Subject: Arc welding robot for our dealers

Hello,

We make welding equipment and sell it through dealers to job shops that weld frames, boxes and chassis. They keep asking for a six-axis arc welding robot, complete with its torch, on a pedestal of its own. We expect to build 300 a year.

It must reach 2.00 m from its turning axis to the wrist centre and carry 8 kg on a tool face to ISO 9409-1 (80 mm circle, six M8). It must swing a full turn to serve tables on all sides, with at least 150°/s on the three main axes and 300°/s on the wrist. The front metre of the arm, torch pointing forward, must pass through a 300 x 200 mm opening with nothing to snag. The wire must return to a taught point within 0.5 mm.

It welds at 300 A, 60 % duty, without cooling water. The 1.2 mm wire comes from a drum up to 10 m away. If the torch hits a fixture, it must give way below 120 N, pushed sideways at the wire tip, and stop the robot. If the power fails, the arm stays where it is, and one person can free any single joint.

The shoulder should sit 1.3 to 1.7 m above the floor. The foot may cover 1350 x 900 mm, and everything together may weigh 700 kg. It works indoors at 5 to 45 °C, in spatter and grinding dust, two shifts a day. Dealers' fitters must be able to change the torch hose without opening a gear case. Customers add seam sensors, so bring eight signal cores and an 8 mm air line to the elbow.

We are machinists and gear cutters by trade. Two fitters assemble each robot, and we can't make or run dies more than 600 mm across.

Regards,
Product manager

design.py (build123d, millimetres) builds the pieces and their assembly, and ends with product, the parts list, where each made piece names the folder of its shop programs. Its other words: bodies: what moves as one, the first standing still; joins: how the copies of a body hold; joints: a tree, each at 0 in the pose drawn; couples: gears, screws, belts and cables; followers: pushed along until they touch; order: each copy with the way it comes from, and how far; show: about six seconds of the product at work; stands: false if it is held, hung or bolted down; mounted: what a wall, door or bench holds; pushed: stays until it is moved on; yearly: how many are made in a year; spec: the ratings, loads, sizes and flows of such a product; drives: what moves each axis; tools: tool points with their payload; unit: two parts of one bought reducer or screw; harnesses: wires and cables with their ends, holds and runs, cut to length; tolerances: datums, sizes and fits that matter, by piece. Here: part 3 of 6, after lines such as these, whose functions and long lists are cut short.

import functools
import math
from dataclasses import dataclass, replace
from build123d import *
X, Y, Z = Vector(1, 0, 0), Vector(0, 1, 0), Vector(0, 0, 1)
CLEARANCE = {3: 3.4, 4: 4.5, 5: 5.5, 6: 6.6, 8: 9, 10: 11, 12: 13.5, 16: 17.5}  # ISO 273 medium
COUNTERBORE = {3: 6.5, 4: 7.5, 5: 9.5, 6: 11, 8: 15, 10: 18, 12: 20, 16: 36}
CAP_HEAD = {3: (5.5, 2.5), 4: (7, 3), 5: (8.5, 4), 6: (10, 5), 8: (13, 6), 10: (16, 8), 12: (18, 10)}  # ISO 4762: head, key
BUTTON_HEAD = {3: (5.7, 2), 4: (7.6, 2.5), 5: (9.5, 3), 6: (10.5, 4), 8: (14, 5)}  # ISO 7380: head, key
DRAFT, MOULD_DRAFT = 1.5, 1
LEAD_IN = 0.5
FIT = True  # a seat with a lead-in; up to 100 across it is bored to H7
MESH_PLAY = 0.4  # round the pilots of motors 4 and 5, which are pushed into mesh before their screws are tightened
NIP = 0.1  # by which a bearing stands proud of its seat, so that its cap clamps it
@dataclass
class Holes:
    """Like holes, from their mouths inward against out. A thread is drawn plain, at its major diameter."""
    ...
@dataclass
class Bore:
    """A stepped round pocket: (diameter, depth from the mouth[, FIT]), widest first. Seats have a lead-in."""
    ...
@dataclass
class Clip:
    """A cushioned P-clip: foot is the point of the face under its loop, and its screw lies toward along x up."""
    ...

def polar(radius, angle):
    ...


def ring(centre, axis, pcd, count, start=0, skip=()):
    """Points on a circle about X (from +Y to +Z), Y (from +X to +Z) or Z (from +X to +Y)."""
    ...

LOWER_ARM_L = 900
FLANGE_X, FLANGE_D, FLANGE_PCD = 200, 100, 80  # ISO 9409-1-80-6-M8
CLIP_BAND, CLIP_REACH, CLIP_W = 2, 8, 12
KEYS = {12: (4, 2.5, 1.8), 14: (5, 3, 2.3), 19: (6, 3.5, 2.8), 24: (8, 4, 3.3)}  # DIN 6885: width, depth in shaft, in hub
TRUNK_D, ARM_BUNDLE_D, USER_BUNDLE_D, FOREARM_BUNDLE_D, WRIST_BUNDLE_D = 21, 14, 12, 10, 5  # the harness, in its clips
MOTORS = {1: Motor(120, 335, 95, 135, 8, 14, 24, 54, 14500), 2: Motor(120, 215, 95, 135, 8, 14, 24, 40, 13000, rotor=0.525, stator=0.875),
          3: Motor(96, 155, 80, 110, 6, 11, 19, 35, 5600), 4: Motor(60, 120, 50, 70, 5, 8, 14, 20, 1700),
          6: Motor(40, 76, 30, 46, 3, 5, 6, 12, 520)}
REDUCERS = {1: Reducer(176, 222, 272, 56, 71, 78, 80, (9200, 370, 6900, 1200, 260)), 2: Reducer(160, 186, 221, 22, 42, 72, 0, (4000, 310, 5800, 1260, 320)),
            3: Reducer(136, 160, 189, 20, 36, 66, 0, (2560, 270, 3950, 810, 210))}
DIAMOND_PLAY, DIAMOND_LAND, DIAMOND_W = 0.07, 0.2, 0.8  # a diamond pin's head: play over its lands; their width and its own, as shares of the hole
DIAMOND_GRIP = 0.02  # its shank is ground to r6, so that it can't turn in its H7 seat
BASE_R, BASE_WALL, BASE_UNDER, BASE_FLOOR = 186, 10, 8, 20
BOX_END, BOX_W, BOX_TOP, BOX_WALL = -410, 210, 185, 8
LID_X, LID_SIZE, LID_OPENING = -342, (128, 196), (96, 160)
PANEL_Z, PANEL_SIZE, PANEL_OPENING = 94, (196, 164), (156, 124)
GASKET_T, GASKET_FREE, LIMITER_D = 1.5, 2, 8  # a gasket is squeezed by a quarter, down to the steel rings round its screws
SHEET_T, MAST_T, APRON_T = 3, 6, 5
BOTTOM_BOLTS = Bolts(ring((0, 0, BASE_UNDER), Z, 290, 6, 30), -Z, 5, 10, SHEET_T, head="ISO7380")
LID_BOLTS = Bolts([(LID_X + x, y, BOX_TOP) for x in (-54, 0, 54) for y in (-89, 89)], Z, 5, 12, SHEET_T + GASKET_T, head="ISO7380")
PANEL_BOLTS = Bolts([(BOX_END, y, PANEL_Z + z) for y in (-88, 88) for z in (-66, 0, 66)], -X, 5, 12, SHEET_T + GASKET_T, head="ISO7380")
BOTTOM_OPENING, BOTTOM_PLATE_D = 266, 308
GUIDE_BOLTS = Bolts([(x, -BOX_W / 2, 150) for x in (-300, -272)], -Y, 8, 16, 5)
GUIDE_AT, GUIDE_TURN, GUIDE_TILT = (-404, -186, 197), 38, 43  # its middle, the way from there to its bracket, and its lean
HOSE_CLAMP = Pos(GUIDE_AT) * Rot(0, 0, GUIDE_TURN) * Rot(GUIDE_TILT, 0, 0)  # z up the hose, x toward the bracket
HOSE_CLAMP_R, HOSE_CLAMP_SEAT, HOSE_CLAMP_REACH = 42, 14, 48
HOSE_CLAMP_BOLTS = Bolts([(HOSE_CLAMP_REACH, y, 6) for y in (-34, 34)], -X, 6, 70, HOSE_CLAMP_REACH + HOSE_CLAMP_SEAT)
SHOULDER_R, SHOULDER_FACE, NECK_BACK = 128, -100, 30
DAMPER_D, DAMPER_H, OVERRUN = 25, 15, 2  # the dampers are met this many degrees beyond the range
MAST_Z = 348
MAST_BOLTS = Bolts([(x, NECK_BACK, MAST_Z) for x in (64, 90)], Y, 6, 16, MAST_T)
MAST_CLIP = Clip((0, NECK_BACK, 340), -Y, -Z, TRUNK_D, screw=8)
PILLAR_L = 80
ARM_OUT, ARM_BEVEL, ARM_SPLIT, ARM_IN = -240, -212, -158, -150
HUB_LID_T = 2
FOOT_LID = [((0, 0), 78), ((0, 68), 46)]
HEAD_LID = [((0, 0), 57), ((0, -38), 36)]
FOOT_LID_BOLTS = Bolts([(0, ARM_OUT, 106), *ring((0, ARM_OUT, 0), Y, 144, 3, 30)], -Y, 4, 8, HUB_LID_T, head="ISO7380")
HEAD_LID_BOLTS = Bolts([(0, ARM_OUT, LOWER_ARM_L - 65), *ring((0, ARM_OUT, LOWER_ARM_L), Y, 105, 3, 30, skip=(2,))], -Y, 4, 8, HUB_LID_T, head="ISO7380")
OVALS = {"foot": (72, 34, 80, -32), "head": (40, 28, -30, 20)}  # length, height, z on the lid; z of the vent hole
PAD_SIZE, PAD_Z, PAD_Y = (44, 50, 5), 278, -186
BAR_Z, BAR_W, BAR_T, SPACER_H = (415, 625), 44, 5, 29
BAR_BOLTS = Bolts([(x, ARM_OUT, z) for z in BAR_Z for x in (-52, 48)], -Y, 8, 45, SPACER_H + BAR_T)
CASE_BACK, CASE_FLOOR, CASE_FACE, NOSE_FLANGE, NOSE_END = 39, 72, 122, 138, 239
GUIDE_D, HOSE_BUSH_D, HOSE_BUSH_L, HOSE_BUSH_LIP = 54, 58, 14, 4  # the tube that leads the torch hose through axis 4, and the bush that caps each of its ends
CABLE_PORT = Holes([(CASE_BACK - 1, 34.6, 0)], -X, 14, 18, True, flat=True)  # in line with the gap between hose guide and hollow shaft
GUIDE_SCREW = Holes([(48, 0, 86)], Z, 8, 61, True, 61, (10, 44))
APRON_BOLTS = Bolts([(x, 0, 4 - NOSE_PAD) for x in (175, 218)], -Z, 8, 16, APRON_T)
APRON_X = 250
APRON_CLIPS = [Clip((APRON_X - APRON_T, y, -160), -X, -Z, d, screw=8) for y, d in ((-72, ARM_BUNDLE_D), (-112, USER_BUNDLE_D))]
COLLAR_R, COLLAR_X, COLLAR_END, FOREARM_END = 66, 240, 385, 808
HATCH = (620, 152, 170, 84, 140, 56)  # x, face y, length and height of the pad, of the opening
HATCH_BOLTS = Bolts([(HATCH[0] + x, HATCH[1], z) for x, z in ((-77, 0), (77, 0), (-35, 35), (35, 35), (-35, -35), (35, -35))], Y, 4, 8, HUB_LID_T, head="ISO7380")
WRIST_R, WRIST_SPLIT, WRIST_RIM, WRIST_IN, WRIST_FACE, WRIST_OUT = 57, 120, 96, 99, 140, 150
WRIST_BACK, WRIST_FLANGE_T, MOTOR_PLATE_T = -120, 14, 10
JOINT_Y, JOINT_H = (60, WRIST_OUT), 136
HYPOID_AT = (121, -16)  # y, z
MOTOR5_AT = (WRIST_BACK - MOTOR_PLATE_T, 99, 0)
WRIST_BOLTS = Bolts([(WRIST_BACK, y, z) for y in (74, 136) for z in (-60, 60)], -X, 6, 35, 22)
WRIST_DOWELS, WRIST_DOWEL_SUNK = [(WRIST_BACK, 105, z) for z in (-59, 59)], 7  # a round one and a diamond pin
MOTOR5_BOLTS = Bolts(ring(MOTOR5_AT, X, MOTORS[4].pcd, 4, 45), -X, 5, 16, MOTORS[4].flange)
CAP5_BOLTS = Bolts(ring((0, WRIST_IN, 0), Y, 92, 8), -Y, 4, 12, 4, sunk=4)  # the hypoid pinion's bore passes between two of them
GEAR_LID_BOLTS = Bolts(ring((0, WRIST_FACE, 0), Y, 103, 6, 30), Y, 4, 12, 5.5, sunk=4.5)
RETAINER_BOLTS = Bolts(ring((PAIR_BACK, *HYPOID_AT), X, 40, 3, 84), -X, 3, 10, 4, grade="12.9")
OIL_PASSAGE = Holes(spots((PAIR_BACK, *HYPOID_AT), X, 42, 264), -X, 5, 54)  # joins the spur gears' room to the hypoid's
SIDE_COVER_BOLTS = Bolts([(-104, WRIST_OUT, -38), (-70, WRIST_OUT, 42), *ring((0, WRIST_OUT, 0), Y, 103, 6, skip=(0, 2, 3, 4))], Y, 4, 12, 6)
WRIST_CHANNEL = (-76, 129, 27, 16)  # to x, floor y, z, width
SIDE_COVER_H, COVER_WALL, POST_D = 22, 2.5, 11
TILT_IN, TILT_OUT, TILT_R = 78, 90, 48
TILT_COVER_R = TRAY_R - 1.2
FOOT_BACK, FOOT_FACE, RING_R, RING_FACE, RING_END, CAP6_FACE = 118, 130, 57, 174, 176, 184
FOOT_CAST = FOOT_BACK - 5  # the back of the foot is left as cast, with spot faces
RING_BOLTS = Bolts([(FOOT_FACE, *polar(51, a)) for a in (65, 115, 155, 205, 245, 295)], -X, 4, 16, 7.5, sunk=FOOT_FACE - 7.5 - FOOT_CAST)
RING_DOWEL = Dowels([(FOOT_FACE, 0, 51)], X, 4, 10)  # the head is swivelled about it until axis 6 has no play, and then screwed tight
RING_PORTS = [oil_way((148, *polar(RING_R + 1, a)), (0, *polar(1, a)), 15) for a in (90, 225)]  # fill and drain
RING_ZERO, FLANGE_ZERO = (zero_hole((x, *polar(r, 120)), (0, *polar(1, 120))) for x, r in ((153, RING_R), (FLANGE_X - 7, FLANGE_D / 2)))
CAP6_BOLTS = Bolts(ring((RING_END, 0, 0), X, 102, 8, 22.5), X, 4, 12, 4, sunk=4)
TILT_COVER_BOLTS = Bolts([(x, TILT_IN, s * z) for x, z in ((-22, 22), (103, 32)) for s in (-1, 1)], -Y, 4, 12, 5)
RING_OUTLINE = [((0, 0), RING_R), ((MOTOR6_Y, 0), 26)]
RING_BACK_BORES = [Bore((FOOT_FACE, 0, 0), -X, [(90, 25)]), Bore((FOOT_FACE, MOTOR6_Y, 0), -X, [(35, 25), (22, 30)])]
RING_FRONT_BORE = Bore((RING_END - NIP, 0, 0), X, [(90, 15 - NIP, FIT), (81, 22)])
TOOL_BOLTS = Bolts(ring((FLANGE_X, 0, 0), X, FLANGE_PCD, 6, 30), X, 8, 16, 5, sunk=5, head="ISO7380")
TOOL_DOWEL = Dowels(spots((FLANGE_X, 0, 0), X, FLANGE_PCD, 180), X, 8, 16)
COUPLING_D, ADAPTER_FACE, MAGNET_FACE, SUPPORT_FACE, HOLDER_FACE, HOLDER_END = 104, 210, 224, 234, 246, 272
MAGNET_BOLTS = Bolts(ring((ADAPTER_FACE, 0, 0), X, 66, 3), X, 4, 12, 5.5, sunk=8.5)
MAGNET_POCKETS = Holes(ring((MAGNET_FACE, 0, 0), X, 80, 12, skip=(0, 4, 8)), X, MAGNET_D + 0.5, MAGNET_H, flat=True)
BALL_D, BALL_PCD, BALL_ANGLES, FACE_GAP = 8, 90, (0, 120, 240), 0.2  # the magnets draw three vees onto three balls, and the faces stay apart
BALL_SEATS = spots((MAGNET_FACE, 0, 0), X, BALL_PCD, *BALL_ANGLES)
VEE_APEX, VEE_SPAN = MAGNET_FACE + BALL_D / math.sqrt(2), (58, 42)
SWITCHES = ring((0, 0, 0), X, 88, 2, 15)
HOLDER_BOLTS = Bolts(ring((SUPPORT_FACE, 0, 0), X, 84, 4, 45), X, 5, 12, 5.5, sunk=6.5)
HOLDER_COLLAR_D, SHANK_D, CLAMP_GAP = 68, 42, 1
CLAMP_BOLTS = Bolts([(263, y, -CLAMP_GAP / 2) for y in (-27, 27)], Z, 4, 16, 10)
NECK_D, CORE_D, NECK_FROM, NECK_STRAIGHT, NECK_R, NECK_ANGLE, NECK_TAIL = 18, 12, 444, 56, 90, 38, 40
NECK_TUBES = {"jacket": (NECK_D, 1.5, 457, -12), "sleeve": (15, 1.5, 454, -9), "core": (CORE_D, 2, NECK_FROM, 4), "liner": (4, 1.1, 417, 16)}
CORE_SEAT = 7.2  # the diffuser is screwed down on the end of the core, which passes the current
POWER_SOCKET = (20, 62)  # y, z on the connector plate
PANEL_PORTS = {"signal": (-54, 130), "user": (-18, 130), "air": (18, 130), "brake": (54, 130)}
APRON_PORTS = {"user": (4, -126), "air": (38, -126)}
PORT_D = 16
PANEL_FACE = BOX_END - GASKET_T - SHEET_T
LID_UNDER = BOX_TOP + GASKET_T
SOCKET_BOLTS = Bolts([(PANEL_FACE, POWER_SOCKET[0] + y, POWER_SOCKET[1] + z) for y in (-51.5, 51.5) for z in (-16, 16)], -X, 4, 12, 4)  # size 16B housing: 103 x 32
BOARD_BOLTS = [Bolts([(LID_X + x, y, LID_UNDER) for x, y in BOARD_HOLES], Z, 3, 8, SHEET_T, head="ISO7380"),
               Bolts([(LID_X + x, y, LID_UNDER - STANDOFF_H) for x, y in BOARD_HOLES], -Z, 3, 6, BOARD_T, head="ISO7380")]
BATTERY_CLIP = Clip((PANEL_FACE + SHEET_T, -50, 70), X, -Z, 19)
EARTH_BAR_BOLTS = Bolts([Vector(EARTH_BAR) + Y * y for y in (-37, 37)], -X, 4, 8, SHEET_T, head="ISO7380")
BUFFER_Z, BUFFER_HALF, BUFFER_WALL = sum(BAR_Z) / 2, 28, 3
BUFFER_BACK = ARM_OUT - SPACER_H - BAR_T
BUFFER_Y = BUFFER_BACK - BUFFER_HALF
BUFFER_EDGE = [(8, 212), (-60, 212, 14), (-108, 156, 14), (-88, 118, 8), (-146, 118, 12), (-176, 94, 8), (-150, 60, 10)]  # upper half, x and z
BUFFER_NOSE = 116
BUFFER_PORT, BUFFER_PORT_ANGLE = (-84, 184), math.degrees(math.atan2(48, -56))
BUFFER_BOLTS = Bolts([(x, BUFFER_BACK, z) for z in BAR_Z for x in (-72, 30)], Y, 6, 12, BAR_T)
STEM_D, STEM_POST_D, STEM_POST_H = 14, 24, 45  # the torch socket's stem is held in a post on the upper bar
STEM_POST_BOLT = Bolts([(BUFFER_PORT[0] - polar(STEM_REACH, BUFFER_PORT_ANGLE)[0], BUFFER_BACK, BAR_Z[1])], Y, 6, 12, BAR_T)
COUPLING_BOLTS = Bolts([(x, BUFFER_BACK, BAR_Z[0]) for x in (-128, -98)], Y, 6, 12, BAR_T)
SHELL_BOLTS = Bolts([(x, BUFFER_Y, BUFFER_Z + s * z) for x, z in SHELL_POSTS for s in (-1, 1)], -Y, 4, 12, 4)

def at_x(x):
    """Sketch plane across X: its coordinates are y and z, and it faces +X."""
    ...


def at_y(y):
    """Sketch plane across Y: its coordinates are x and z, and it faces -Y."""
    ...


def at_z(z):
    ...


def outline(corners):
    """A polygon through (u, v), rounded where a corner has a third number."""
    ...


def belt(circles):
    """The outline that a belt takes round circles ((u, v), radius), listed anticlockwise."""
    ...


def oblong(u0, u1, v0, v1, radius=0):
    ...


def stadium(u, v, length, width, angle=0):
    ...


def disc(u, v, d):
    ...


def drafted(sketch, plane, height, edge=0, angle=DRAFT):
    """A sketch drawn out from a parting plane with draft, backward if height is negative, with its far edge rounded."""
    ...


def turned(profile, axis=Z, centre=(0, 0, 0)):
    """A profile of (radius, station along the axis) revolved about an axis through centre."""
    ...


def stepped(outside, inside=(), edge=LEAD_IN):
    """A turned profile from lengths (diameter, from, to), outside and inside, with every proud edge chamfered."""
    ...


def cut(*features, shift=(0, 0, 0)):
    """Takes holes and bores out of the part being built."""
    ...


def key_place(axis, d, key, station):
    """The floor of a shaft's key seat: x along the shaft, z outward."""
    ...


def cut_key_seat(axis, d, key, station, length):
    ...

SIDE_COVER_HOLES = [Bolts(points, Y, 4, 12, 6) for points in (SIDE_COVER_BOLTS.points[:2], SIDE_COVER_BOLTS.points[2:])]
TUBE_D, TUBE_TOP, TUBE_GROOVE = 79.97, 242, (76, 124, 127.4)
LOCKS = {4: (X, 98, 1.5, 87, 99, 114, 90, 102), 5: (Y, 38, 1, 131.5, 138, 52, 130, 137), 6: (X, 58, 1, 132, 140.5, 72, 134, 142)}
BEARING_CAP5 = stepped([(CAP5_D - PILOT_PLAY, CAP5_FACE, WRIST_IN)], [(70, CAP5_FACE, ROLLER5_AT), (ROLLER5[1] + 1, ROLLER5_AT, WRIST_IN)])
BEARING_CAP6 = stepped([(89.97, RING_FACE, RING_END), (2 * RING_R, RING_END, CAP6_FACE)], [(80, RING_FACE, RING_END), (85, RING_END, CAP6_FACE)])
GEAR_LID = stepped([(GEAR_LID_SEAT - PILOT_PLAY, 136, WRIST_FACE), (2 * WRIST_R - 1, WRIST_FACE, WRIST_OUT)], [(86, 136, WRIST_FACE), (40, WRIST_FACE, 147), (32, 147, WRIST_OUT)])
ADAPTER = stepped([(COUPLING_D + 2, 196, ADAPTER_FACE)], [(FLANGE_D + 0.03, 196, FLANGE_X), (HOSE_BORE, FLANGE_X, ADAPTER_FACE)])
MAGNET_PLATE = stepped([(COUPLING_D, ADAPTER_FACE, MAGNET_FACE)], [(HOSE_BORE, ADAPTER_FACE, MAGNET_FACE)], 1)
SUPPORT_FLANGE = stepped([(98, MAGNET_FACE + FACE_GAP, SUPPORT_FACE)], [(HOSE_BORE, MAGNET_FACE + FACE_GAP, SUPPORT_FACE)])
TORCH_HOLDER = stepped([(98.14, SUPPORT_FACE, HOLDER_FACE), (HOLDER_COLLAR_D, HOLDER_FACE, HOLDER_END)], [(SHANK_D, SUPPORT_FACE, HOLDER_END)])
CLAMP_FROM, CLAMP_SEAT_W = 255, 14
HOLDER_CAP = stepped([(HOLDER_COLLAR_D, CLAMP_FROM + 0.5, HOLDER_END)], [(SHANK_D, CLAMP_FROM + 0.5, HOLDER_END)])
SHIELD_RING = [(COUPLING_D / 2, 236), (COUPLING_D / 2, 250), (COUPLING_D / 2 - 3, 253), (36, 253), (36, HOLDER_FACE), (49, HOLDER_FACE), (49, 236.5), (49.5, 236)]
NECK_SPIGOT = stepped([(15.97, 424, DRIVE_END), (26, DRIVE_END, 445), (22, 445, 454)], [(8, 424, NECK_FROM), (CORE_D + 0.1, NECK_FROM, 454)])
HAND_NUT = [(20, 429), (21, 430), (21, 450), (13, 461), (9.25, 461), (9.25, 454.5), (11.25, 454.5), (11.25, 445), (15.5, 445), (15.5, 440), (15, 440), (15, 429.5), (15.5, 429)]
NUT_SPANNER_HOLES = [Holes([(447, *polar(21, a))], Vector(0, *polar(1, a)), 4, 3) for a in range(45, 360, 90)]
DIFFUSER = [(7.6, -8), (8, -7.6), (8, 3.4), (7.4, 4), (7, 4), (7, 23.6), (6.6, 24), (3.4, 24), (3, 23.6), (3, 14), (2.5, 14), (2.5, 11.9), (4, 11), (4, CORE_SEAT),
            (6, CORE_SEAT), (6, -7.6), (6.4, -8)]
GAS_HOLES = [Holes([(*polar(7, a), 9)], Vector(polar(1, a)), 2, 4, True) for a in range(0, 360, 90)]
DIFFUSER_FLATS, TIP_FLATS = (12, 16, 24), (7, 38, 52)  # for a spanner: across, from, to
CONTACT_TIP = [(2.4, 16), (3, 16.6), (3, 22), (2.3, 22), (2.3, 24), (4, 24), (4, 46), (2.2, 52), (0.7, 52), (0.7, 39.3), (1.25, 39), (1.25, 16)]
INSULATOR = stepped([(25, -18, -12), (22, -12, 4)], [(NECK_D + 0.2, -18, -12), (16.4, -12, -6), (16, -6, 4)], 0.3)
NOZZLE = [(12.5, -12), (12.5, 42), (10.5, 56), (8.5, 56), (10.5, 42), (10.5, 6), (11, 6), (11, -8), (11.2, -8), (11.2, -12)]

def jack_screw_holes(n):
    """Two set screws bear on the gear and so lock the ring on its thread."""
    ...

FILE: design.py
def lock_ring_sizes(n):
    """Profile, axis, and the holes for a face spanner and the set screws."""
    axis, thread, _, _, _, d, start, end = LOCKS[n]
    return stepped([(d, start, end)], [(thread, start, end)]), axis, [Holes(ring(axis * end, axis, (d + thread) / 2, 4, 45), axis, 3, end - start, True), jack_screw_holes(n)]


def lock_ring(n):
    return drilled_disc(*lock_ring_sizes(n))


def make_lock_ring_4():
    return lock_ring(4)


def make_lock_ring_5():
    return lock_ring(5)


def make_lock_ring_6():
    return lock_ring(6)


def drilled_disc(profile, axis, holes):
    with BuildPart() as part:
        add(turned(profile, axis))
        cut(*holes)
    return part.part


def switch_holes(face, depth, d=4):
    return Holes([p + X * face for p in SWITCHES], X, d, depth, True, reamed=d == 4)


DISCS = {
    "bearing_cap_5": (BEARING_CAP5, Y, [CAP5_BOLTS.clear]),
    "bearing_cap_6": (BEARING_CAP6, X, [CAP6_BOLTS.clear]),
    "gear_lid": (GEAR_LID, Y, [GEAR_LID_BOLTS.clear, SIDE_COVER_HOLES[1].tapped_through(10)]),
    "coupling_adapter": (ADAPTER, X, [TOOL_BOLTS.clear, MAGNET_BOLTS.tapped_through(10), TOOL_DOWEL.mates_through(ADAPTER_FACE - FLANGE_X).reversed]),
    "magnet_plate": (MAGNET_PLATE, X, [MAGNET_BOLTS.clear, MAGNET_POCKETS, Holes(BALL_SEATS, X, BALL_D + 0.1, 0.28 * BALL_D)]),
    "support_flange": (SUPPORT_FLANGE, X, [HOLDER_BOLTS.tapped_through(10), switch_holes(SUPPORT_FACE, 10)]),
    "shield_ring": (SHIELD_RING, X, [switch_holes(253, 7, 5)]),
}


def make_bearing_cap_5():
    return drilled_disc(*DISCS["bearing_cap_5"])


def make_bearing_cap_6():
    return drilled_disc(*DISCS["bearing_cap_6"])


def make_gear_lid():
    return drilled_disc(*DISCS["gear_lid"])


def make_coupling_adapter():
    return drilled_disc(*DISCS["coupling_adapter"])


def make_magnet_plate():
    return drilled_disc(*DISCS["magnet_plate"])


def make_support_flange():
    with BuildPart() as vee:
        extrude(at_y(VEE_SPAN[0]) * outline([(VEE_APEX, 0), (VEE_APEX - BALL_D, BALL_D), (VEE_APEX - BALL_D, -BALL_D)]), VEE_SPAN[0] - VEE_SPAN[1])
        add(turned([(0, VEE_APEX), (BALL_D, VEE_APEX - BALL_D), (0, VEE_APEX - BALL_D)], X, (0, VEE_SPAN[1], 0)))
    with BuildPart() as flange:
        add(drilled_disc(*DISCS["support_flange"]))
        add([Rot(angle, 0, 0) * vee.part for angle in BALL_ANGLES], mode=Mode.SUBTRACT)
    return flange.part


def make_shield_ring():
    return drilled_disc(*DISCS["shield_ring"])


HOLDER_HOLES = [HOLDER_BOLTS.clear, switch_holes(HOLDER_FACE, 12, 5)]


def make_torch_holder():
    with BuildPart() as holder:
        add(turned(TORCH_HOLDER, X))
        extrude(at_x(CLAMP_FROM) * oblong(-40, 40, -CLAMP_GAP / 2, 40), 20, mode=Mode.SUBTRACT)
        cut(*HOLDER_HOLES, CLAMP_BOLTS.tapped)
    return holder.part


def make_holder_cap():
    with BuildPart() as cap:
        add(turned(HOLDER_CAP, X))
        split(bisect_by=at_z(CLAMP_GAP / 2), keep=Keep.TOP)
        for x, y, z in CLAMP_BOLTS.clear.points:
            extrude(at_z(z) * centred(x, y + math.copysign(CLAMP_SEAT_W / 2 - 4, y), (30, CLAMP_SEAT_W), 0), 30, mode=Mode.SUBTRACT)
        cut(CLAMP_BOLTS.clear)
    return cap.part


NECK_KEYWAY = (X, 16, (4, 2, 0), 427, 16)


def make_neck_spigot():
    with BuildPart() as spigot:
        add(turned(NECK_SPIGOT, X))
        cut_key_seat(*NECK_KEYWAY)
    return spigot.part


def make_hand_nut():
    return drilled_disc(HAND_NUT, X, NUT_SPANNER_HOLES)


NECK_BEND = Vector(NECK_FROM + NECK_STRAIGHT, 0, -NECK_R)
NECK_END = Pos(NECK_BEND) * Rot(0, NECK_ANGLE, 0) * Pos(NECK_TAIL, 0, NECK_R) * Rot(0, 90, 0)


def neck_tube(name):
    d, wall, start, beyond = NECK_TUBES[name]
    on_bend = [(Pos(NECK_BEND) * Rot(0, a, 0) * Pos(0, 0, NECK_R)).position for a in (0, NECK_ANGLE / 2, NECK_ANGLE)]
    with BuildPart() as neck:
        with BuildLine() as path:
            Line((start, 0, 0), on_bend[0])
            ThreePointArc(*on_bend)
            Line(on_bend[2], (NECK_END * Pos(0, 0, beyond)).position)
        with BuildSketch(at_x(start)):
            Circle(d / 2)
            Circle(d / 2 - wall, mode=Mode.SUBTRACT)
        sweep(path=path.wire())
    return neck.part


def make_torch_neck():
    """The outer tube; a glass sleeve parts it from the live core."""
    return neck_tube("jacket")


def make_neck_core():
    """Carries the welding current, and the gas round the wire's liner."""
    _, wall, _, shoulder = NECK_TUBES["core"]
    with BuildPart() as core:
        add([neck_tube("core"), NECK_END * sleeve(CORE_D - 2 * wall, CORE_D - 1.2, shoulder, CORE_SEAT)])
    return core.part


def with_flats(body, flats):
    width, start, end = flats
    with BuildPart() as part:
        add(body)
        for side in (1, -1):
            extrude(at_z(start) * centred(0, side * width, (2 * width, width), 0), end - start, mode=Mode.SUBTRACT)
    return part.part


def make_diffuser():
    return with_flats(drilled_disc(DIFFUSER, Z, GAS_HOLES), DIFFUSER_FLATS)


def make_contact_tip():
    return with_flats(turned(CONTACT_TIP), TIP_FLATS)


def make_insulator():
    return turned(INSULATOR)


def make_nozzle():
    return turned(NOZZLE)


BELLOWS_SPAN, BELLOWS_FOLDS, BELLOWS_R, BELLOWS_WALL = (216, 246), (227, 235), 59, 1.5


def bellows_side(depth):
    """The bellows' section at a depth under its outside. Its cuffs are stretched by 1 % as it is pulled on."""
    r, slim = COUPLING_D / 2 - 0.5 + BELLOWS_WALL - depth, 0.85 * depth
    folds = [p for x in BELLOWS_FOLDS for p in ((r, x - 3.5 + slim), (BELLOWS_R - depth, x - 2 + slim), (BELLOWS_R - depth, x + 2 - slim), (r, x + 3.5 - slim))]
    return [(r, BELLOWS_SPAN[0]), *folds, (r, BELLOWS_SPAN[1])]


def make_bellows():
    return turned(bellows_side(0) + bellows_side(BELLOWS_WALL)[::-1], X)


GUIDE_TUBE = (GUIDE_D, 2, CASE_BACK - HOSE_BUSH_L, COLLAR_END)  # diameter, wall, from, to
GUIDE_END_D = GUIDE_D - 0.2  # ground for the bushes
GUIDE_GROOVE_D, GUIDE_GROOVE_W = GUIDE_END_D - 0.7, 2.5  # takes the bush's bead
GUIDE_ENDS = [(GUIDE_END_D, GUIDE_TUBE[2], CASE_BACK - GUIDE_GROOVE_W), (GUIDE_GROOVE_D, CASE_BACK - GUIDE_GROOVE_W, CASE_BACK),
              (GUIDE_GROOVE_D, COLLAR_END - HOSE_BUSH_L, COLLAR_END - HOSE_BUSH_L + GUIDE_GROOVE_W), (GUIDE_END_D, COLLAR_END - HOSE_BUSH_L + GUIDE_GROOVE_W, COLLAR_END)]
GUIDE_HOLE = Holes([(GUIDE_SCREW.points[0][0], 0, GUIDE_D / 2)], Z, 5.6, 3, True)  # takes the dog point of its screw
# The bush slides on its seat, and the bead in its thin skirt snaps into the groove; the skirt has room to spring inside the forearm's journal
BUSH_BORE_R, BUSH_BEAD_R = GUIDE_END_D / 2 + 0.05, GUIDE_GROOVE_D / 2 + 0.03
BUSH_SKIRT_R, BUSH_SKIRT_L = BUSH_BORE_R + 0.6, 8
BUSH_BEAD = [(BUSH_BORE_R, GUIDE_GROOVE_W - 0.2), (BUSH_BEAD_R, GUIDE_GROOVE_W - 0.2), (BUSH_BEAD_R, 1.7), (GUIDE_D / 2 + 0.05, 0)]  # radius, and depth from the skirt's end
HOSE_BUSH = [(BUSH_SKIRT_R, -HOSE_BUSH_L), (BUSH_SKIRT_R, BUSH_SKIRT_L - HOSE_BUSH_L - 1), (HOSE_BUSH_D / 2, BUSH_SKIRT_L - HOSE_BUSH_L), (HOSE_BUSH_D / 2, HOSE_BUSH_LIP - 0.5),
             (HOSE_BUSH_D / 2 - 0.5, HOSE_BUSH_LIP), (25, HOSE_BUSH_LIP, 3), (25, 0), (BUSH_BORE_R, 0), *[(r, depth - HOSE_BUSH_L) for r, depth in BUSH_BEAD]]


def make_hose_bush():
    return turned(HOSE_BUSH)


def make_hose_guide():
    d, wall, start, end = GUIDE_TUBE
    with BuildPart() as tube:
        add(turned(stepped([*GUIDE_ENDS[:2], (d, start + HOSE_BUSH_L, end - HOSE_BUSH_L), *GUIDE_ENDS[2:]], [(d - 2 * wall, start, end)], edge=0), X))
        cut(GUIDE_HOLE)
    return tube.part


# ---- Milled pieces

MOTOR_PLATE_BORE = Bore(MOTOR5_AT, -X, [(MOTORS[4].pilot + MESH_PLAY, 5.6, FIT), (27, MOTOR_PLATE_T + 1)])
MOTOR_PLATE_HOLES = [MOTOR5_BOLTS.tapped_through(MOTOR_PLATE_T), Holes([(MOTOR5_AT[0], 136, WRIST_CHANNEL[2])], -X, 13, MOTOR_PLATE_T, True),
                     Holes(WRIST_BOLTS.lifted(MOTOR_PLATE_T), -X, CLEARANCE[6], MOTOR_PLATE_T, True),
                     Holes([(MOTOR5_AT[0], y, z) for _, y, z in WRIST_DOWELS], -X, 6, MOTOR_PLATE_T, True, reamed=True)]


def motor_plate_outline():
    return at_x(MOTOR5_AT[0]) * oblong(*JOINT_Y, -JOINT_H / 2, JOINT_H / 2, 6)


def make_motor_plate():
    with BuildPart() as plate:
        extrude(motor_plate_outline(), MOTOR_PLATE_T)
        cut(MOTOR_PLATE_BORE, *MOTOR_PLATE_HOLES)
    return plate.part


RING_BACK_HOLES = [RING_BOLTS.tapped, RING_DOWEL.mates]


def make_wrist_ring():
    with BuildPart() as housing:
        extrude(at_x(FOOT_FACE) * belt(RING_OUTLINE), RING_END - NIP - FOOT_FACE)
        cut(*RING_BACK_BORES, RING_FRONT_BORE, *RING_BACK_HOLES, CAP6_BOLTS.tapped, *RING_PORTS, RING_ZERO)
    return housing.part


# ---- Sheet pieces

def plate(sketch, thickness, *holes):
    with BuildPart() as sheet:
        extrude(sketch, thickness)
        cut(*holes)
    return sheet.part


def centred(u, v, size, radius):
    return oblong(u - size[0] / 2, u + size[0] / 2, v - size[1] / 2, v + size[1] / 2, radius)


def gasket(plane, centre, size, opening, bolts):
    """Drawn as thick as it is cut, about the middle of its gap."""
    holes = Holes(bolts.lifted(GASKET_FREE), bolts.out, LIMITER_D + 0.4, 2 * GASKET_FREE, True)
    return plate(plane.offset((GASKET_T - GASKET_FREE) / 2) * (centred(*centre, size, 8) - centred(*centre, opening, 10)), GASKET_FREE, holes)


def make_bottom_plate():
    return plate(at_z(BASE_UNDER) * disc(0, 0, BOTTOM_PLATE_D), -SHEET_T, BOTTOM_BOLTS.clear)


def make_board_lid():
    return plate(at_z(LID_UNDER) * centred(LID_X, 0, LID_SIZE, 8), SHEET_T, LID_BOLTS.clear, BOARD_BOLTS[0].clear)


def make_lid_gasket():
    return gasket(at_z(BOX_TOP), (LID_X, 0), LID_SIZE, LID_OPENING, LID_BOLTS)


def make_connector_plate():
    ports = Holes([(PANEL_FACE, *port) for port in PANEL_PORTS.values()], -X, PORT_D + 0.3, SHEET_T, True)
    sketch = centred(0, PANEL_Z, PANEL_SIZE, 8) - centred(*POWER_SOCKET, (86, 35), 2)
    for_nuts = Holes([BATTERY_CLIP.eye], X, CLEARANCE[5], SHEET_T, True), Holes(SOCKET_BOLTS.points, -X, CLEARANCE[4], SHEET_T, True)
    return plate(at_x(PANEL_FACE) * sketch, SHEET_T, PANEL_BOLTS.clear, EARTH_BAR_BOLTS.clear, ports, *for_nuts)


def make_panel_gasket():
    return gasket(at_x(BOX_END - GASKET_T), (0, PANEL_Z), PANEL_SIZE, PANEL_OPENING, PANEL_BOLTS)


def make_harness_mast():
    z = MAST_CLIP.foot[2]
    sketch = outline([(-30, z - 11, 5), (16, z - 11, 10), (34, MAST_Z - 12, 10), (102, MAST_Z - 12, 5), (102, MAST_Z + 12, 5), (-30, MAST_Z + 12, 5)])
    return plate(at_y(NECK_BACK) * sketch, -MAST_T, MAST_BOLTS.clear, MAST_CLIP.bolt.tapped_through(MAST_T))


def make_harness_grommet():
    """Keeps spatter out of the cable tube of axis 1, and is slit to go round the harness."""
    y = MAST_CLIP.centre.Y - 5
    return plate(at_z(TUBE_TOP + 0.5) * (disc(0, 0, 85) - disc(0, y, TRUNK_D + 10) - oblong(-0.3, 0.3, y, 50)), 5)


def hub_lid(circles, oval, z, bolts):
    length, height, oval_z, vent_z = oval
    sketch = belt(circles) - stadium(0, oval_z, length - 10, height - 10) - disc(0, vent_z, 11)
    return plate(Pos(0, 0, z) * (at_y(ARM_OUT) * sketch), HUB_LID_T, bolts.clear)


def make_foot_lid():
    return hub_lid(FOOT_LID, OVALS["foot"], 0, FOOT_LID_BOLTS)


def make_head_lid():
    return hub_lid(HEAD_LID, OVALS["head"], LOWER_ARM_L, HEAD_LID_BOLTS)


def make_foot_oval():
    return plate(stadium(0, 0, *OVALS["foot"][:2]), GASKET_T)


def make_head_oval():
    return plate(stadium(0, 0, *OVALS["head"][:2]), GASKET_T)


def make_arm_pad():
    return plate(centred(0, 0, PAD_SIZE, 6) - disc(0, 0, CLEARANCE[6]), PAD_SIZE[2])


def make_hatch_cover():
    return plate(at_y(HATCH[1]) * stadium(HATCH[0], 0, *HATCH[2:4]), -HUB_LID_T, HATCH_BOLTS.clear)


def make_bearing_retainer():
    x, y, z = OIL_PASSAGE.points[0]
    return plate(at_x(x) * (disc(*HYPOID_AT, 47) - disc(*HYPOID_AT, 24) - disc(y, z, OIL_PASSAGE.d + 2)), -RETAINER_BOLTS.grip, RETAINER_BOLTS.clear)


def quarter_bend(plane, u, v, thickness, way_u, way_v, width):
    """A right-angled bend, inside radius one thickness, about (u, v) of a sketch plane."""
    quadrant = oblong(*sorted((u, u + way_u * 3 * thickness)), *sorted((v, v + way_v * 3 * thickness)))
    extrude(plane * ((disc(u, v, 4 * thickness) - disc(u, v, 2 * thickness)) & quadrant), width)


APRON_TOP, APRON_Y = APRON_BOLTS.points[0][2], (-22, 60)
APRON_CLIP_HOLES = [clip.bolt.tapped_through(APRON_T) for clip in APRON_CLIPS]

def make_apron():
    """The bracket under the elbow that carries two harness clips and the user's sockets."""
    t, (y0, y1) = APRON_T, APRON_Y
    top = APRON_TOP - 2 * t
    face = [(y0, top), (y1, top), (y1, -146, 5), (-34, -146, 5), (-42, -192, 5), (-126, -192, 5), (-126, -112, 5), (y0, -112, 3)]
    with BuildPart() as apron:
        extrude(at_z(APRON_TOP) * outline([(162, y0, 5), (APRON_X - 2 * t, y0), (APRON_X - 2 * t, y1), (226, y1, 5), (162, 20, 5)]), -t)
        quarter_bend(at_y(y1), APRON_X - 2 * t, top, t, 1, 1, y1 - y0)
        extrude(at_x(APRON_X) * outline(face), -t)
        cut(APRON_BOLTS.clear, *APRON_CLIP_HOLES, Holes([(APRON_X, *port) for port in APRON_PORTS.values()], X, PORT_D + 0.3, t, True))
    return apron.part


GUIDE_X, GUIDE_T = (-316, -256), GUIDE_BOLTS.grip
GUIDE_STRIP = (152, 192)  # lower and upper edge of the strip at its fold
FOLD_Y = -BOX_W / 2 - 2 * GUIDE_T
FOLD_X = GUIDE_AT[0] + (HOSE_CLAMP_REACH + 2 * GUIDE_T - polar(FOLD_Y - GUIDE_AT[1], GUIDE_TURN)[1]) / polar(1, GUIDE_TURN)[0]
GUIDE_ARM = Plane(Pos(FOLD_X, FOLD_Y) * Rot(0, 0, GUIDE_TURN - 90) * at_y(-2 * GUIDE_T).location)  # the arm's outside, from the end of the fold
GUIDE_ARM_HOLES = replace(HOSE_CLAMP_BOLTS.tapped_through(GUIDE_T), points=[(HOSE_CLAMP * Pos(p)).position for p in HOSE_CLAMP_BOLTS.points], out=GUIDE_ARM.z_dir)


def guide_bracket_legs():
    """The leg on the base and the arm, each as a sketch whose second coordinate is the height."""
    (x0, x1), (low, top) = GUIDE_X, GUIDE_STRIP
    leg = outline([(x0, 136, 6), (x1, 136, 6), (x1, top, 6), (FOLD_X, top), (FOLD_X, low), (x0, low, 6)])
    arm = outline([(0, low), (24, low, 20), (92, 166, 10), (92, 188, 10), (34, 240, 10), (12, 234, 10), (12, top, 4), (0, top)])
    return leg - [disc(x, z, CLEARANCE[8]) for x, _, z in GUIDE_BOLTS.points], arm


def make_guide_bracket():
    t, (low, top), (leg, arm) = GUIDE_T, GUIDE_STRIP, guide_bracket_legs()
    with BuildPart() as bracket:
        extrude(at_y(-BOX_W / 2) * leg, t)
        revolve(at_x(FOLD_X) * oblong(FOLD_Y + t, FOLD_Y + 2 * t, low, top), Axis((FOLD_X, FOLD_Y, 0), Z), 90 + GUIDE_TURN)
        extrude(GUIDE_ARM * arm, -t)
        cut(GUIDE_ARM_HOLES)
    return bracket.part


BAR_X, BAR_LIP = (-145, 92), 44


def make_buffer_bar():
    """Lies about z = 0, with a lip over the lower arm's bevel."""
    t, (x0, x1), half = BAR_T, BAR_X, BAR_W / 2
    with BuildPart() as bar:
        extrude(at_y(BUFFER_BACK) * outline([(x0, -half, 8), (x1 - 2 * t, -half), (x1 - 2 * t, half), (x0, half, 8)]), -t)
        quarter_bend(at_z(-half), x1 - 2 * t, BUFFER_BACK + 2 * t, t, 1, -1, BAR_W)
        extrude(at_x(x1) * outline([(BUFFER_BACK + 2 * t, -half), (BUFFER_BACK + BAR_LIP, -half, 10), (BUFFER_BACK + BAR_LIP, half, 10), (BUFFER_BACK + 2 * t, half)]), -t)
        for bolts in (BAR_BOLTS, BUFFER_BOLTS, STEM_POST_BOLT, COUPLING_BOLTS):
            cut(Holes([(x, BUFFER_BACK, 0) for x, _, _ in bolts.points[:2]], -Y, CLEARANCE[bolts.size], t, True))
    return bar.part


# ---- Moulded covers. Each is its outside less the same form one wall smaller, with posts for its screws.

def post(point, out, d, height, start=0):
    """A round post that widens by the mould's draft along out."""
    return Solid.make_cone(d / 2, d / 2 + (height - start) * math.tan(math.radians(MOULD_DRAFT)), height - start, Plane(Vector(point) + out * start, z_dir=out))


def screw_wells(bolts):
    return [post(point, bolts.out, COUNTERBORE[bolts.size], 50, bolts.grip) for point in bolts.points]


def moulded_cover(form, wall, bolts):
    with BuildPart() as cover:
        add(form(0))
        add(form(wall), mode=Mode.SUBTRACT)
        add([post(point, bolts.out, POST_D, 50) & form(1) for point in bolts.points])
        add(screw_wells(bolts), mode=Mode.SUBTRACT)
        cut(bolts.clear)
    return cover.part


@functools.cache
def side_cover_form(wall):
    return drafted(belt([((0, 0), WRIST_R - wall), ((-98, 28), 22 - wall), ((-98, -28), 22 - wall)]), at_y(WRIST_OUT), wall - SIDE_COVER_H, 13 - wall, 8)


def make_side_cover():
    """Hides the gear lid of axis 5 and the cables that turn into its hollow shaft."""
    return moulded_cover(side_cover_form, COVER_WALL, SIDE_COVER_BOLTS)


@functools.cache
def tilt_cover_form(wall):
    r = TILT_COVER_R - wall
    with BuildPart() as body:
        add(drafted(outline([(-r, -r, r - 1), (170, -r - 2, 20), (170, r + 2, 20), (-r, r, r - 1)]), at_y(TILT_IN), 28 - wall, 10 - wall))
        add(drafted(oblong(wall - 30, 170, wall - 26, 26 - wall, 24 - wall), at_y(TILT_IN), 47 - wall, 11 - wall))
        split(bisect_by=Plane((FOOT_CAST - 0.2, TILT_IN, 0), z_dir=polar(1, -MOULD_DRAFT)), keep=Keep.BOTTOM)
    return body.part


def make_tilt_cover():
    return moulded_cover(tilt_cover_form, COVER_WALL, TILT_COVER_BOLTS)


@functools.cache
def buffer_outline():
    lower = [(c[0], -c[1], *c[2:]) for c in BUFFER_EDGE[::-1]]
    with BuildSketch() as sketch:
        with BuildLine():
            Polyline(*[c[:2] for c in BUFFER_EDGE + lower])
            ThreePointArc(lower[-1], (BUFFER_NOSE, 0), BUFFER_EDGE[0])
        make_face()
        for corner in BUFFER_EDGE + lower:
            fillet(sketch.vertices().sort_by_distance((*corner[:2], 0))[0], corner[2] if len(corner) > 2 else 30)
    return sketch.sketch


def buffer_port(x, z, angle):
    """A port in the buffer's rim, on its parting, with z pointing out."""
    return Pos(x, BUFFER_Y, BUFFER_Z + z) * Rot(0, 90 - angle, 0)


TORCH_PORT = buffer_port(*BUFFER_PORT, BUFFER_PORT_ANGLE)
WIRE_PORT = buffer_port(BUFFER_PORT[0], -BUFFER_PORT[1], -BUFFER_PORT_ANGLE)
MEDIA_PORT = buffer_port(-158.5, -108, math.degrees(math.atan2(-30, -24)))
BUFFER_PORT_W = 16
DISPLAY = (-108, 34, 104, 40)  # x, width, height, and its face above the parting
BUFFER_PLANE = Plane((0, BUFFER_Y, BUFFER_Z), x_dir=X, z_dir=-Y)


@functools.cache
def buffer_half(wall, way):
    with BuildSketch() as edge:
        add(buffer_outline())
        if wall:
            offset(amount=-wall)
    return drafted(edge.sketch, BUFFER_PLANE, way * (BUFFER_HALF - wall), 7 - wall, MOULD_DRAFT)


INSERT_L = {4: 8, 6: 10}
BUFFER_BACK_HOLES = [Holes(BUFFER_BOLTS.points, Y, 7, 14, True),
                     *[Holes([(x, BUFFER_BACK, z) for x, _, z in bolts.points], Y, d, BUFFER_WALL + 1, True)
                       for bolts, d in ((BAR_BOLTS, 16), (STEM_POST_BOLT, STEM_POST_D + 1), (COUPLING_BOLTS, 12))]]


def buffer_notches():
    half = BUFFER_PORT_W / 2 + 0.2
    notch = outline([(half + 0.3, 0), (half, half), (-half, half), (-half - 0.3, 0), (-half, -half), (half, -half)])
    return [port * Pos(0, 0, -8) * Solid.extrude(notch.face(), Z * 9) for port in (TORCH_PORT, WIRE_PORT, MEDIA_PORT)]


def guide_ribs(way):
    """They keep the wire's loop in the sensor's plane."""
    return [drafted(centred(44, z, (112, 2.6), 0), BUFFER_PLANE.offset(way * 40), -way * 36, angle=MOULD_DRAFT) for z in (-45, 45)]


def make_buffer_back():
    with BuildPart() as back:
        add(buffer_half(0, -1))
        add([buffer_half(BUFFER_WALL, -1), *buffer_notches()], mode=Mode.SUBTRACT)
        add([web & buffer_half(1, -1) for web in guide_ribs(-1)])
        add([post(point, Y, 9, BUFFER_HALF - 1) for point in SHELL_BOLTS.points])
        add([post(Vector(point) + Y * (BUFFER_HALF - BUFFER_WALL), -Y, 4.2, 18) for point in SHELL_BOLTS.points], mode=Mode.SUBTRACT)
        add([post(Vector(point) - Y * 13, Y, 13, 12) for point in BUFFER_BOLTS.points])
        cut(*BUFFER_BACK_HOLES, Holes(SHELL_BOLTS.points, -Y, 5, INSERT_L[4] + 1, flat=True))
    return back.part


@functools.cache
def buffer_lid_form(wall):
    crown = BUFFER_PLANE.offset(BUFFER_HALF - 6)
    with BuildPart() as form:
        add(buffer_half(wall, 1))
        hump = [(wall - 141, wall - 77, 15 - wall), (-49 - wall, wall - 97, 23 - wall), (-17 - wall, 0, 150), (-49 - wall, 97 - wall, 23 - wall), (wall - 141, 77 - wall, 15 - wall)]
        add(drafted(outline(hump), crown, DISPLAY[3] - BUFFER_HALF + 6 - wall, 6 - wall, 15))
        for nose, end, band in ((BUFFER_NOSE - 17, (10, 182), 16), (BUFFER_NOSE - 66, (8, 110), 12)):  # the two ribs beside the wire's loop
            with BuildSketch(mode=Mode.PRIVATE) as ridge:
                SlotArc(Edge.make_three_point_arc((end[0], -end[1]), (nose, 0), end), band - 2 * wall)
            add(drafted(ridge.sketch, crown, 12 - wall, 4.5 - wall, 2))
        add(drafted(oblong(BUFFER_NOSE - 30 + wall, BUFFER_NOSE + 1 - wall, wall - 23, 23 - wall, 6 - wall), BUFFER_PLANE, BUFFER_HALF + 8 - wall, 4 - wall, MOULD_DRAFT))  # grip at the nose
    return form.part


def display_window():
    x, width, height, face = DISPLAY
    return Solid.extrude((BUFFER_PLANE.offset(face) * centred(x, 0, (width + 0.5, height + 0.5), 4)).face(), Y * 10)


def make_buffer_lid():
    with BuildPart() as lid:
        add(moulded_cover(buffer_lid_form, BUFFER_WALL, SHELL_BOLTS))
        add([display_window(), *buffer_notches()], mode=Mode.SUBTRACT)
        add([web & buffer_lid_form(1) for web in guide_ribs(1)])
        for side in (1, -1):  # slots through which the loop is seen
            extrude(BUFFER_PLANE.offset(BUFFER_HALF) * stadium(-23, side * 141, 46, 15, -side * 48), -BUFFER_WALL, mode=Mode.SUBTRACT)
    return lid.part


# ---- Bought parts, to their catalogue sizes

def sleeve(bore, outside, start, end, axis=Z):
    return turned([(bore / 2, start), (outside / 2, start), (outside / 2, end), (bore / 2, end)], axis)


def hexagon(flats):
    with BuildSketch() as sketch:
        RegularPolygon(flats / 2, 6, major_radius=False)
    return sketch.sketch


@functools.cache
def make_screw(head, size, length):
    tip = [(0, -length), (size / 2 - 0.4, -length), (size / 2, 0.4 - length), (size / 2, 0)]
    with BuildPart() as screw:
        if head == "ISO4017":
            add(turned([*tip, (0, 0)]))
            extrude(hexagon(1.5 * size), 0.625 * size)
        else:
            d, key = (CAP_HEAD if head == "ISO4762" else BUTTON_HEAD)[size]
            top = [(d / 2, 0.9 * size), (0.45 * d, size)] if head == "ISO4762" else [(d / 2, 0.08 * size), (0.43 * d, 0.26 * size), (0.62 * key, 0.55 * size)]
            add(turned([*tip, (d / 2, 0), *top, (0, top[-1][1])]))
            extrude(at_z(top[-1][1]) * hexagon(key), -0.55 * top[-1][1], mode=Mode.SUBTRACT)
    return screw.part


def make_nut(size, flats, height):
    with BuildPart() as nut:
        extrude(hexagon(flats), height)
        Hole(size / 2)
    return nut.part


def make_oil_plug():
    with BuildPart() as plug:
        add(turned(stepped([(10, -8, 0), (14, 0, 3)])))
        extrude(at_z(3) * hexagon(5), -5, mode=Mode.SUBTRACT)
    return plug.part


def make_taper_plug():
    with BuildPart() as plug:
        add(turned(stepped([(10, -8, 0)])))
        extrude(hexagon(5), -4, mode=Mode.SUBTRACT)
    return plug.part


def make_guide_screw():
    with BuildPart() as screw:
        add(turned(stepped([(5.5, -2, 0), (8, 0, 10)], edge=0.4)))
        extrude(at_z(10) * hexagon(4), -4, mode=Mode.SUBTRACT)
    return screw.part


def make_key(width, length):
    return plate(stadium(0, 0, length, width), min(width, 7))  # DIN 6885 A


def make_diamond_pin(d, length, shank):
    """A round shank under z = 0, and above it the head, relieved along x so that two lands are left."""
    head, land = d - DIAMOND_PLAY, DIAMOND_LAND * d
    edge = math.sqrt(head ** 2 - land ** 2) / 2
    relief = [(DIAMOND_W * d / 2, 0), (land / 2, edge), (d, edge), (d, -edge), (land / 2, -edge)]
    with BuildPart() as pin:
        add(turned(stepped([(head, -shank, length - shank)])))
        for side in (1, -1):
            extrude(outline([(side * x, y) for x, y in relief]), length, mode=Mode.SUBTRACT)
        add(turned([(0, -shank), (d / 2 - LEAD_IN, -shank), ((d + DIAMOND_GRIP) / 2, LEAD_IN - shank), ((d + DIAMOND_GRIP) / 2, 0), (0, 0)]))
    return pin.part


def make_damper():
    return turned([(0, -12), (3, -12), (3, 0), (DAMPER_D / 2, 0), (DAMPER_D / 2, DAMPER_H, 3), (0, DAMPER_H)])


@functools.cache
def make_clip(d):
    r = d / 2 + CLIP_BAND
    with BuildPart() as clip:
        extrude(Plane.XZ * (disc(0, r, 2 * r) + oblong(0, d / 2 + CLIP_REACH + 6, 0, CLIP_BAND) - disc(0, r, d)), CLIP_W / 2, both=True)
        with Locations((d / 2 + CLIP_REACH, 0)):
            Hole(2.7)
    return clip.part


def make_clip_pillar():
    with BuildPart() as pillar:
        extrude(hexagon(10), PILLAR_L)
        extrude(disc(0, 0, 5), -10)
        extrude(at_z(PILLAR_L) * disc(0, 0, 5), -12, mode=Mode.SUBTRACT)
    return pillar.part


def make_port_bush():
    return turned(stepped([(CABLE_PORT.d + 0.1, -16, -1)], [(FOREARM_BUNDLE_D, -16, -1)]))


def make_bearing(bore, outside, width):
    """Outer and inner ring; the row of balls or rollers is drawn as a ridge on the inner one."""
    p, c = (bore + outside) / 4, width / 2
    h = min(width, (outside - bore) / 2) / 4
    return (turned([(p + 0.25, 0), (outside / 2, 0), (outside / 2, width), (p + 0.25, width), (p + 0.25, c + h), (p + 0.25 + h, c), (p + 0.25, c - h)]),
            turned([(bore / 2, 0), (p - 0.25, 0), (p - 0.25, c - h), (p, c - h), (p + h, c), (p, c + h), (p - 0.25, c + h), (p - 0.25, width), (bore / 2, width)]))


def make_lip_seal(shaft, outside, width):
    """The air side lies on z = 0."""
    shape = [(1, 0), (1, 1), (0.76, 1), (0.72, 0.28), (0.4, 0.28), (0.4, 0.9), (0.2, 0.9), (0, 0.72), (0.2, 0.28), (0.22, 0)]
    return turned([((shaft + a * (outside - shaft)) / 2, b * width) for a, b in shape])


def make_o_ring(bore, cord):
    with BuildPart() as seal:
        Torus((bore + cord) / 2, cord / 2)
    return seal.part


def motor_sockets(n):
    """Power and resolver socket of a motor: the middle of each mouth, the way out, and its diameter."""
    m = MOTORS[n]
    if n <= 3:
        return [(Vector(m.side / 2 + 16, y, 42 - m.length), Z, d) for y, d in ((-17, 21), (17, 15))]
    if n == 4:
        return [(Vector(x, 0, -m.length - 8), -Z, 14) for x in (-13, 13)]
    return [(Vector(8, y, -26), -Z, 7) for y in (-24, 24)]


MOTOR6_CLIP = Clip((0, -2, -MOTORS[6].length), -Z, -X, WRIST_BUNDLE_D, screw=8)  # on its rear cap
MOTOR6_CLIP_HOLE = Holes([MOTOR6_CLIP.eye], -Z, 5, 8, thread=8, flat=True)


@functools.cache
def make_motor(n):
    """An AC servo with its shaft along +z from the flange face: housing, stator, brake, resolver, rotor."""
    m = MOTORS[n]
    half, room, core, back = m.side / 2, m.stator * m.side, m.rotor * m.side, -m.length
    stator, brake, resolver = (0.6 * back, -m.flange - 2), (0.78 * back, 0.62 * back), (0.92 * back, 0.82 * back)
    notch = 2 * half - (m.pcd / 2 - CAP_HEAD[m.screw][0] / 2 - 1) * math.sqrt(2)
    octagon = lambda proud: outline([p for sx, sy in ((1, 1), (-1, 1), (-1, -1), (1, -1))
                                     for p in [(sx * (half + proud), sy * (half - notch - abs(proud)), 3), (sx * (half - notch - abs(proud)), sy * (half + proud), 3)][::sx * sy]])
    with BuildPart() as housing:
        extrude(centred(0, 0, (m.side, m.side), m.side / 8), -m.flange)
        extrude(octagon(0), back)
        fillet(housing.edges().group_by(Axis.Z)[0], 2)
        for z in (0.6 * back, 0.8 * back):  # seams of the brake housing and the resolver cap
            extrude(at_z(z) * (disc(0, 0, 2 * m.side) - octagon(-m.side / 100)), m.side / 60, mode=Mode.SUBTRACT)
        if n == 6:
            cut(MOTOR6_CLIP_HOLE)
        else:
            extrude(disc(0, 0, m.pilot - 0.02), 4)
            cut(Holes(ring((0, 0, 0), Z, m.pcd, 4, 45), Z, CLEARANCE[m.screw], m.flange, True))
        if n <= 2:  # flutes along the housing, and the rim of the rear cap
            with BuildSketch(at_z(-m.flange - 6)):
                with PolarLocations(half, 4):
                    with GridLocations(1, 48, 1, 2):
                        Circle(2.5)
            extrude(amount=0.8 * back + m.flange + 10, mode=Mode.SUBTRACT)
            extrude(at_z(back + 4) * octagon(2.5), 18)
        if n <= 3:
            extrude(at_z(back + 3) * oblong(half - 6, half + 30, -34, 34, 5), 29)
        for mouth, out, d in motor_sockets(n):
            extrude(Plane(mouth, x_dir=X, z_dir=-out) * (centred(0, 0, (16, 9), 1) if n == 6 else disc(0, 0, d)), 11)
        add(turned(stepped([(0.5 * m.side, 0.94 * back, brake[0]), (room, brake[0], stator[1]), (m.shaft + 0.06, stator[1], 5)], edge=0)), mode=Mode.SUBTRACT)
    with BuildPart() as rotor:
        add(turned(stepped([(0.24 * m.side, *resolver), (m.shaft, resolver[1], stator[0] + 4), (core, stator[0] + 4, stator[1] - 4), (m.shaft, stator[1] - 4, m.stub)], edge=0)))
        if n <= 3:
            add(key_place(Z, m.shaft, KEYS[m.shaft], m.stub - 14).location * make_key(KEYS[m.shaft][0], 22))
    return (housing.part, sleeve(core + 1, room, *stator), sleeve(m.shaft + 1, room, *brake), sleeve(0.24 * m.side + 1, 0.5 * m.side, *resolver), rotor.part)


@functools.cache
def make_reducer(n):
    """A two-stage cycloidal reducer, output face on z = 0: case with its pins, main bearing, carrier, disc, crankshaft."""
    g = REDUCERS[n]
    rc, a, b, c = g.carrier / 2, 0.36 * g.length, 0.68 * g.length, 0.88 * g.length
    crank_r, crank_d, centre = crank_radius(n), g.carrier / 8, g.bore + 20 if g.bore else 30
    case_holes, carrier_holes = reducer_holes(n)
    with BuildPart() as case:
        add(turned(stepped([(g.body - 0.03, 8, g.flange_from), (g.flange, g.flange_from, g.flange_to), (g.body - 0.03, g.flange_to, g.length)],
                           [(g.carrier + 0.1, 8, a - 10), (g.carrier + 16, a - 10, a), (g.carrier + 8, a, b), (g.carrier + 16, b, b + 10), (g.carrier + 0.1, b + 10, g.length)])))
        with BuildSketch(at_z(a + 1)):
            with PolarLocations(rc + 4, 40):
                Circle(3)
        extrude(amount=b - a - 2)
        cut(*case_holes)
    with BuildPart() as carrier:
        add([sleeve(g.bore, g.carrier - 0.03, 0, a), sleeve(centre, g.carrier - 0.03, b, c)])
        with BuildSketch(at_z(a)):
            with PolarLocations(crank_r, 3, 60):
                Circle(crank_d / 2 + 2)
        extrude(amount=b - a)
        with BuildSketch(at_z(b)):
            with PolarLocations(crank_r, 3):
                Circle(crank_d / 2)
        extrude(amount=c - b, mode=Mode.SUBTRACT)
        cut(*carrier_holes)
    with BuildPart() as cycloid:
        with BuildSketch():
            with BuildLine():
                Spline(*[polar(rc - 1.2 - math.cos(math.pi * k / 2), 360 * k / 156) for k in range(156)], periodic=True)
            make_face()
            Circle(centre / 2, mode=Mode.SUBTRACT)
            with PolarLocations(crank_r, 6):
                Circle(crank_d / 2 + 3, mode=Mode.SUBTRACT)
        extrude(amount=(b - a) / 2 - 0.5)
    crank = turned(stepped([(crank_d + 5.9, a, b), (crank_d - 0.05, b, c + 1), (2 * crank_r - centre + 3.5, c + 1, g.length)], edge=0))
    return case.part, sleeve(g.carrier + 0.05, g.carrier + 16, 0, 10), carrier.part, cycloid.part, crank


def crank_radius(n):
    g = REDUCERS[n]
    return (g.carrier + (g.bore + 14 if g.bore else 24)) / 4


def reducer_stations(n):
    """Places of a reducer's two main bearings, two discs and three crankshafts."""
    a, b = 0.36 * REDUCERS[n].length, 0.68 * REDUCERS[n].length
    return [Pos(0, 0, a - 10), Pos(0, 0, b)], [Pos(0, 0, a + 0.25), Pos(0, 0, (a + b) / 2 + 0.25) * Rot(0, 0, 180)], [Pos(*polar(crank_radius(n), 120 * k)) for k in range(3)]
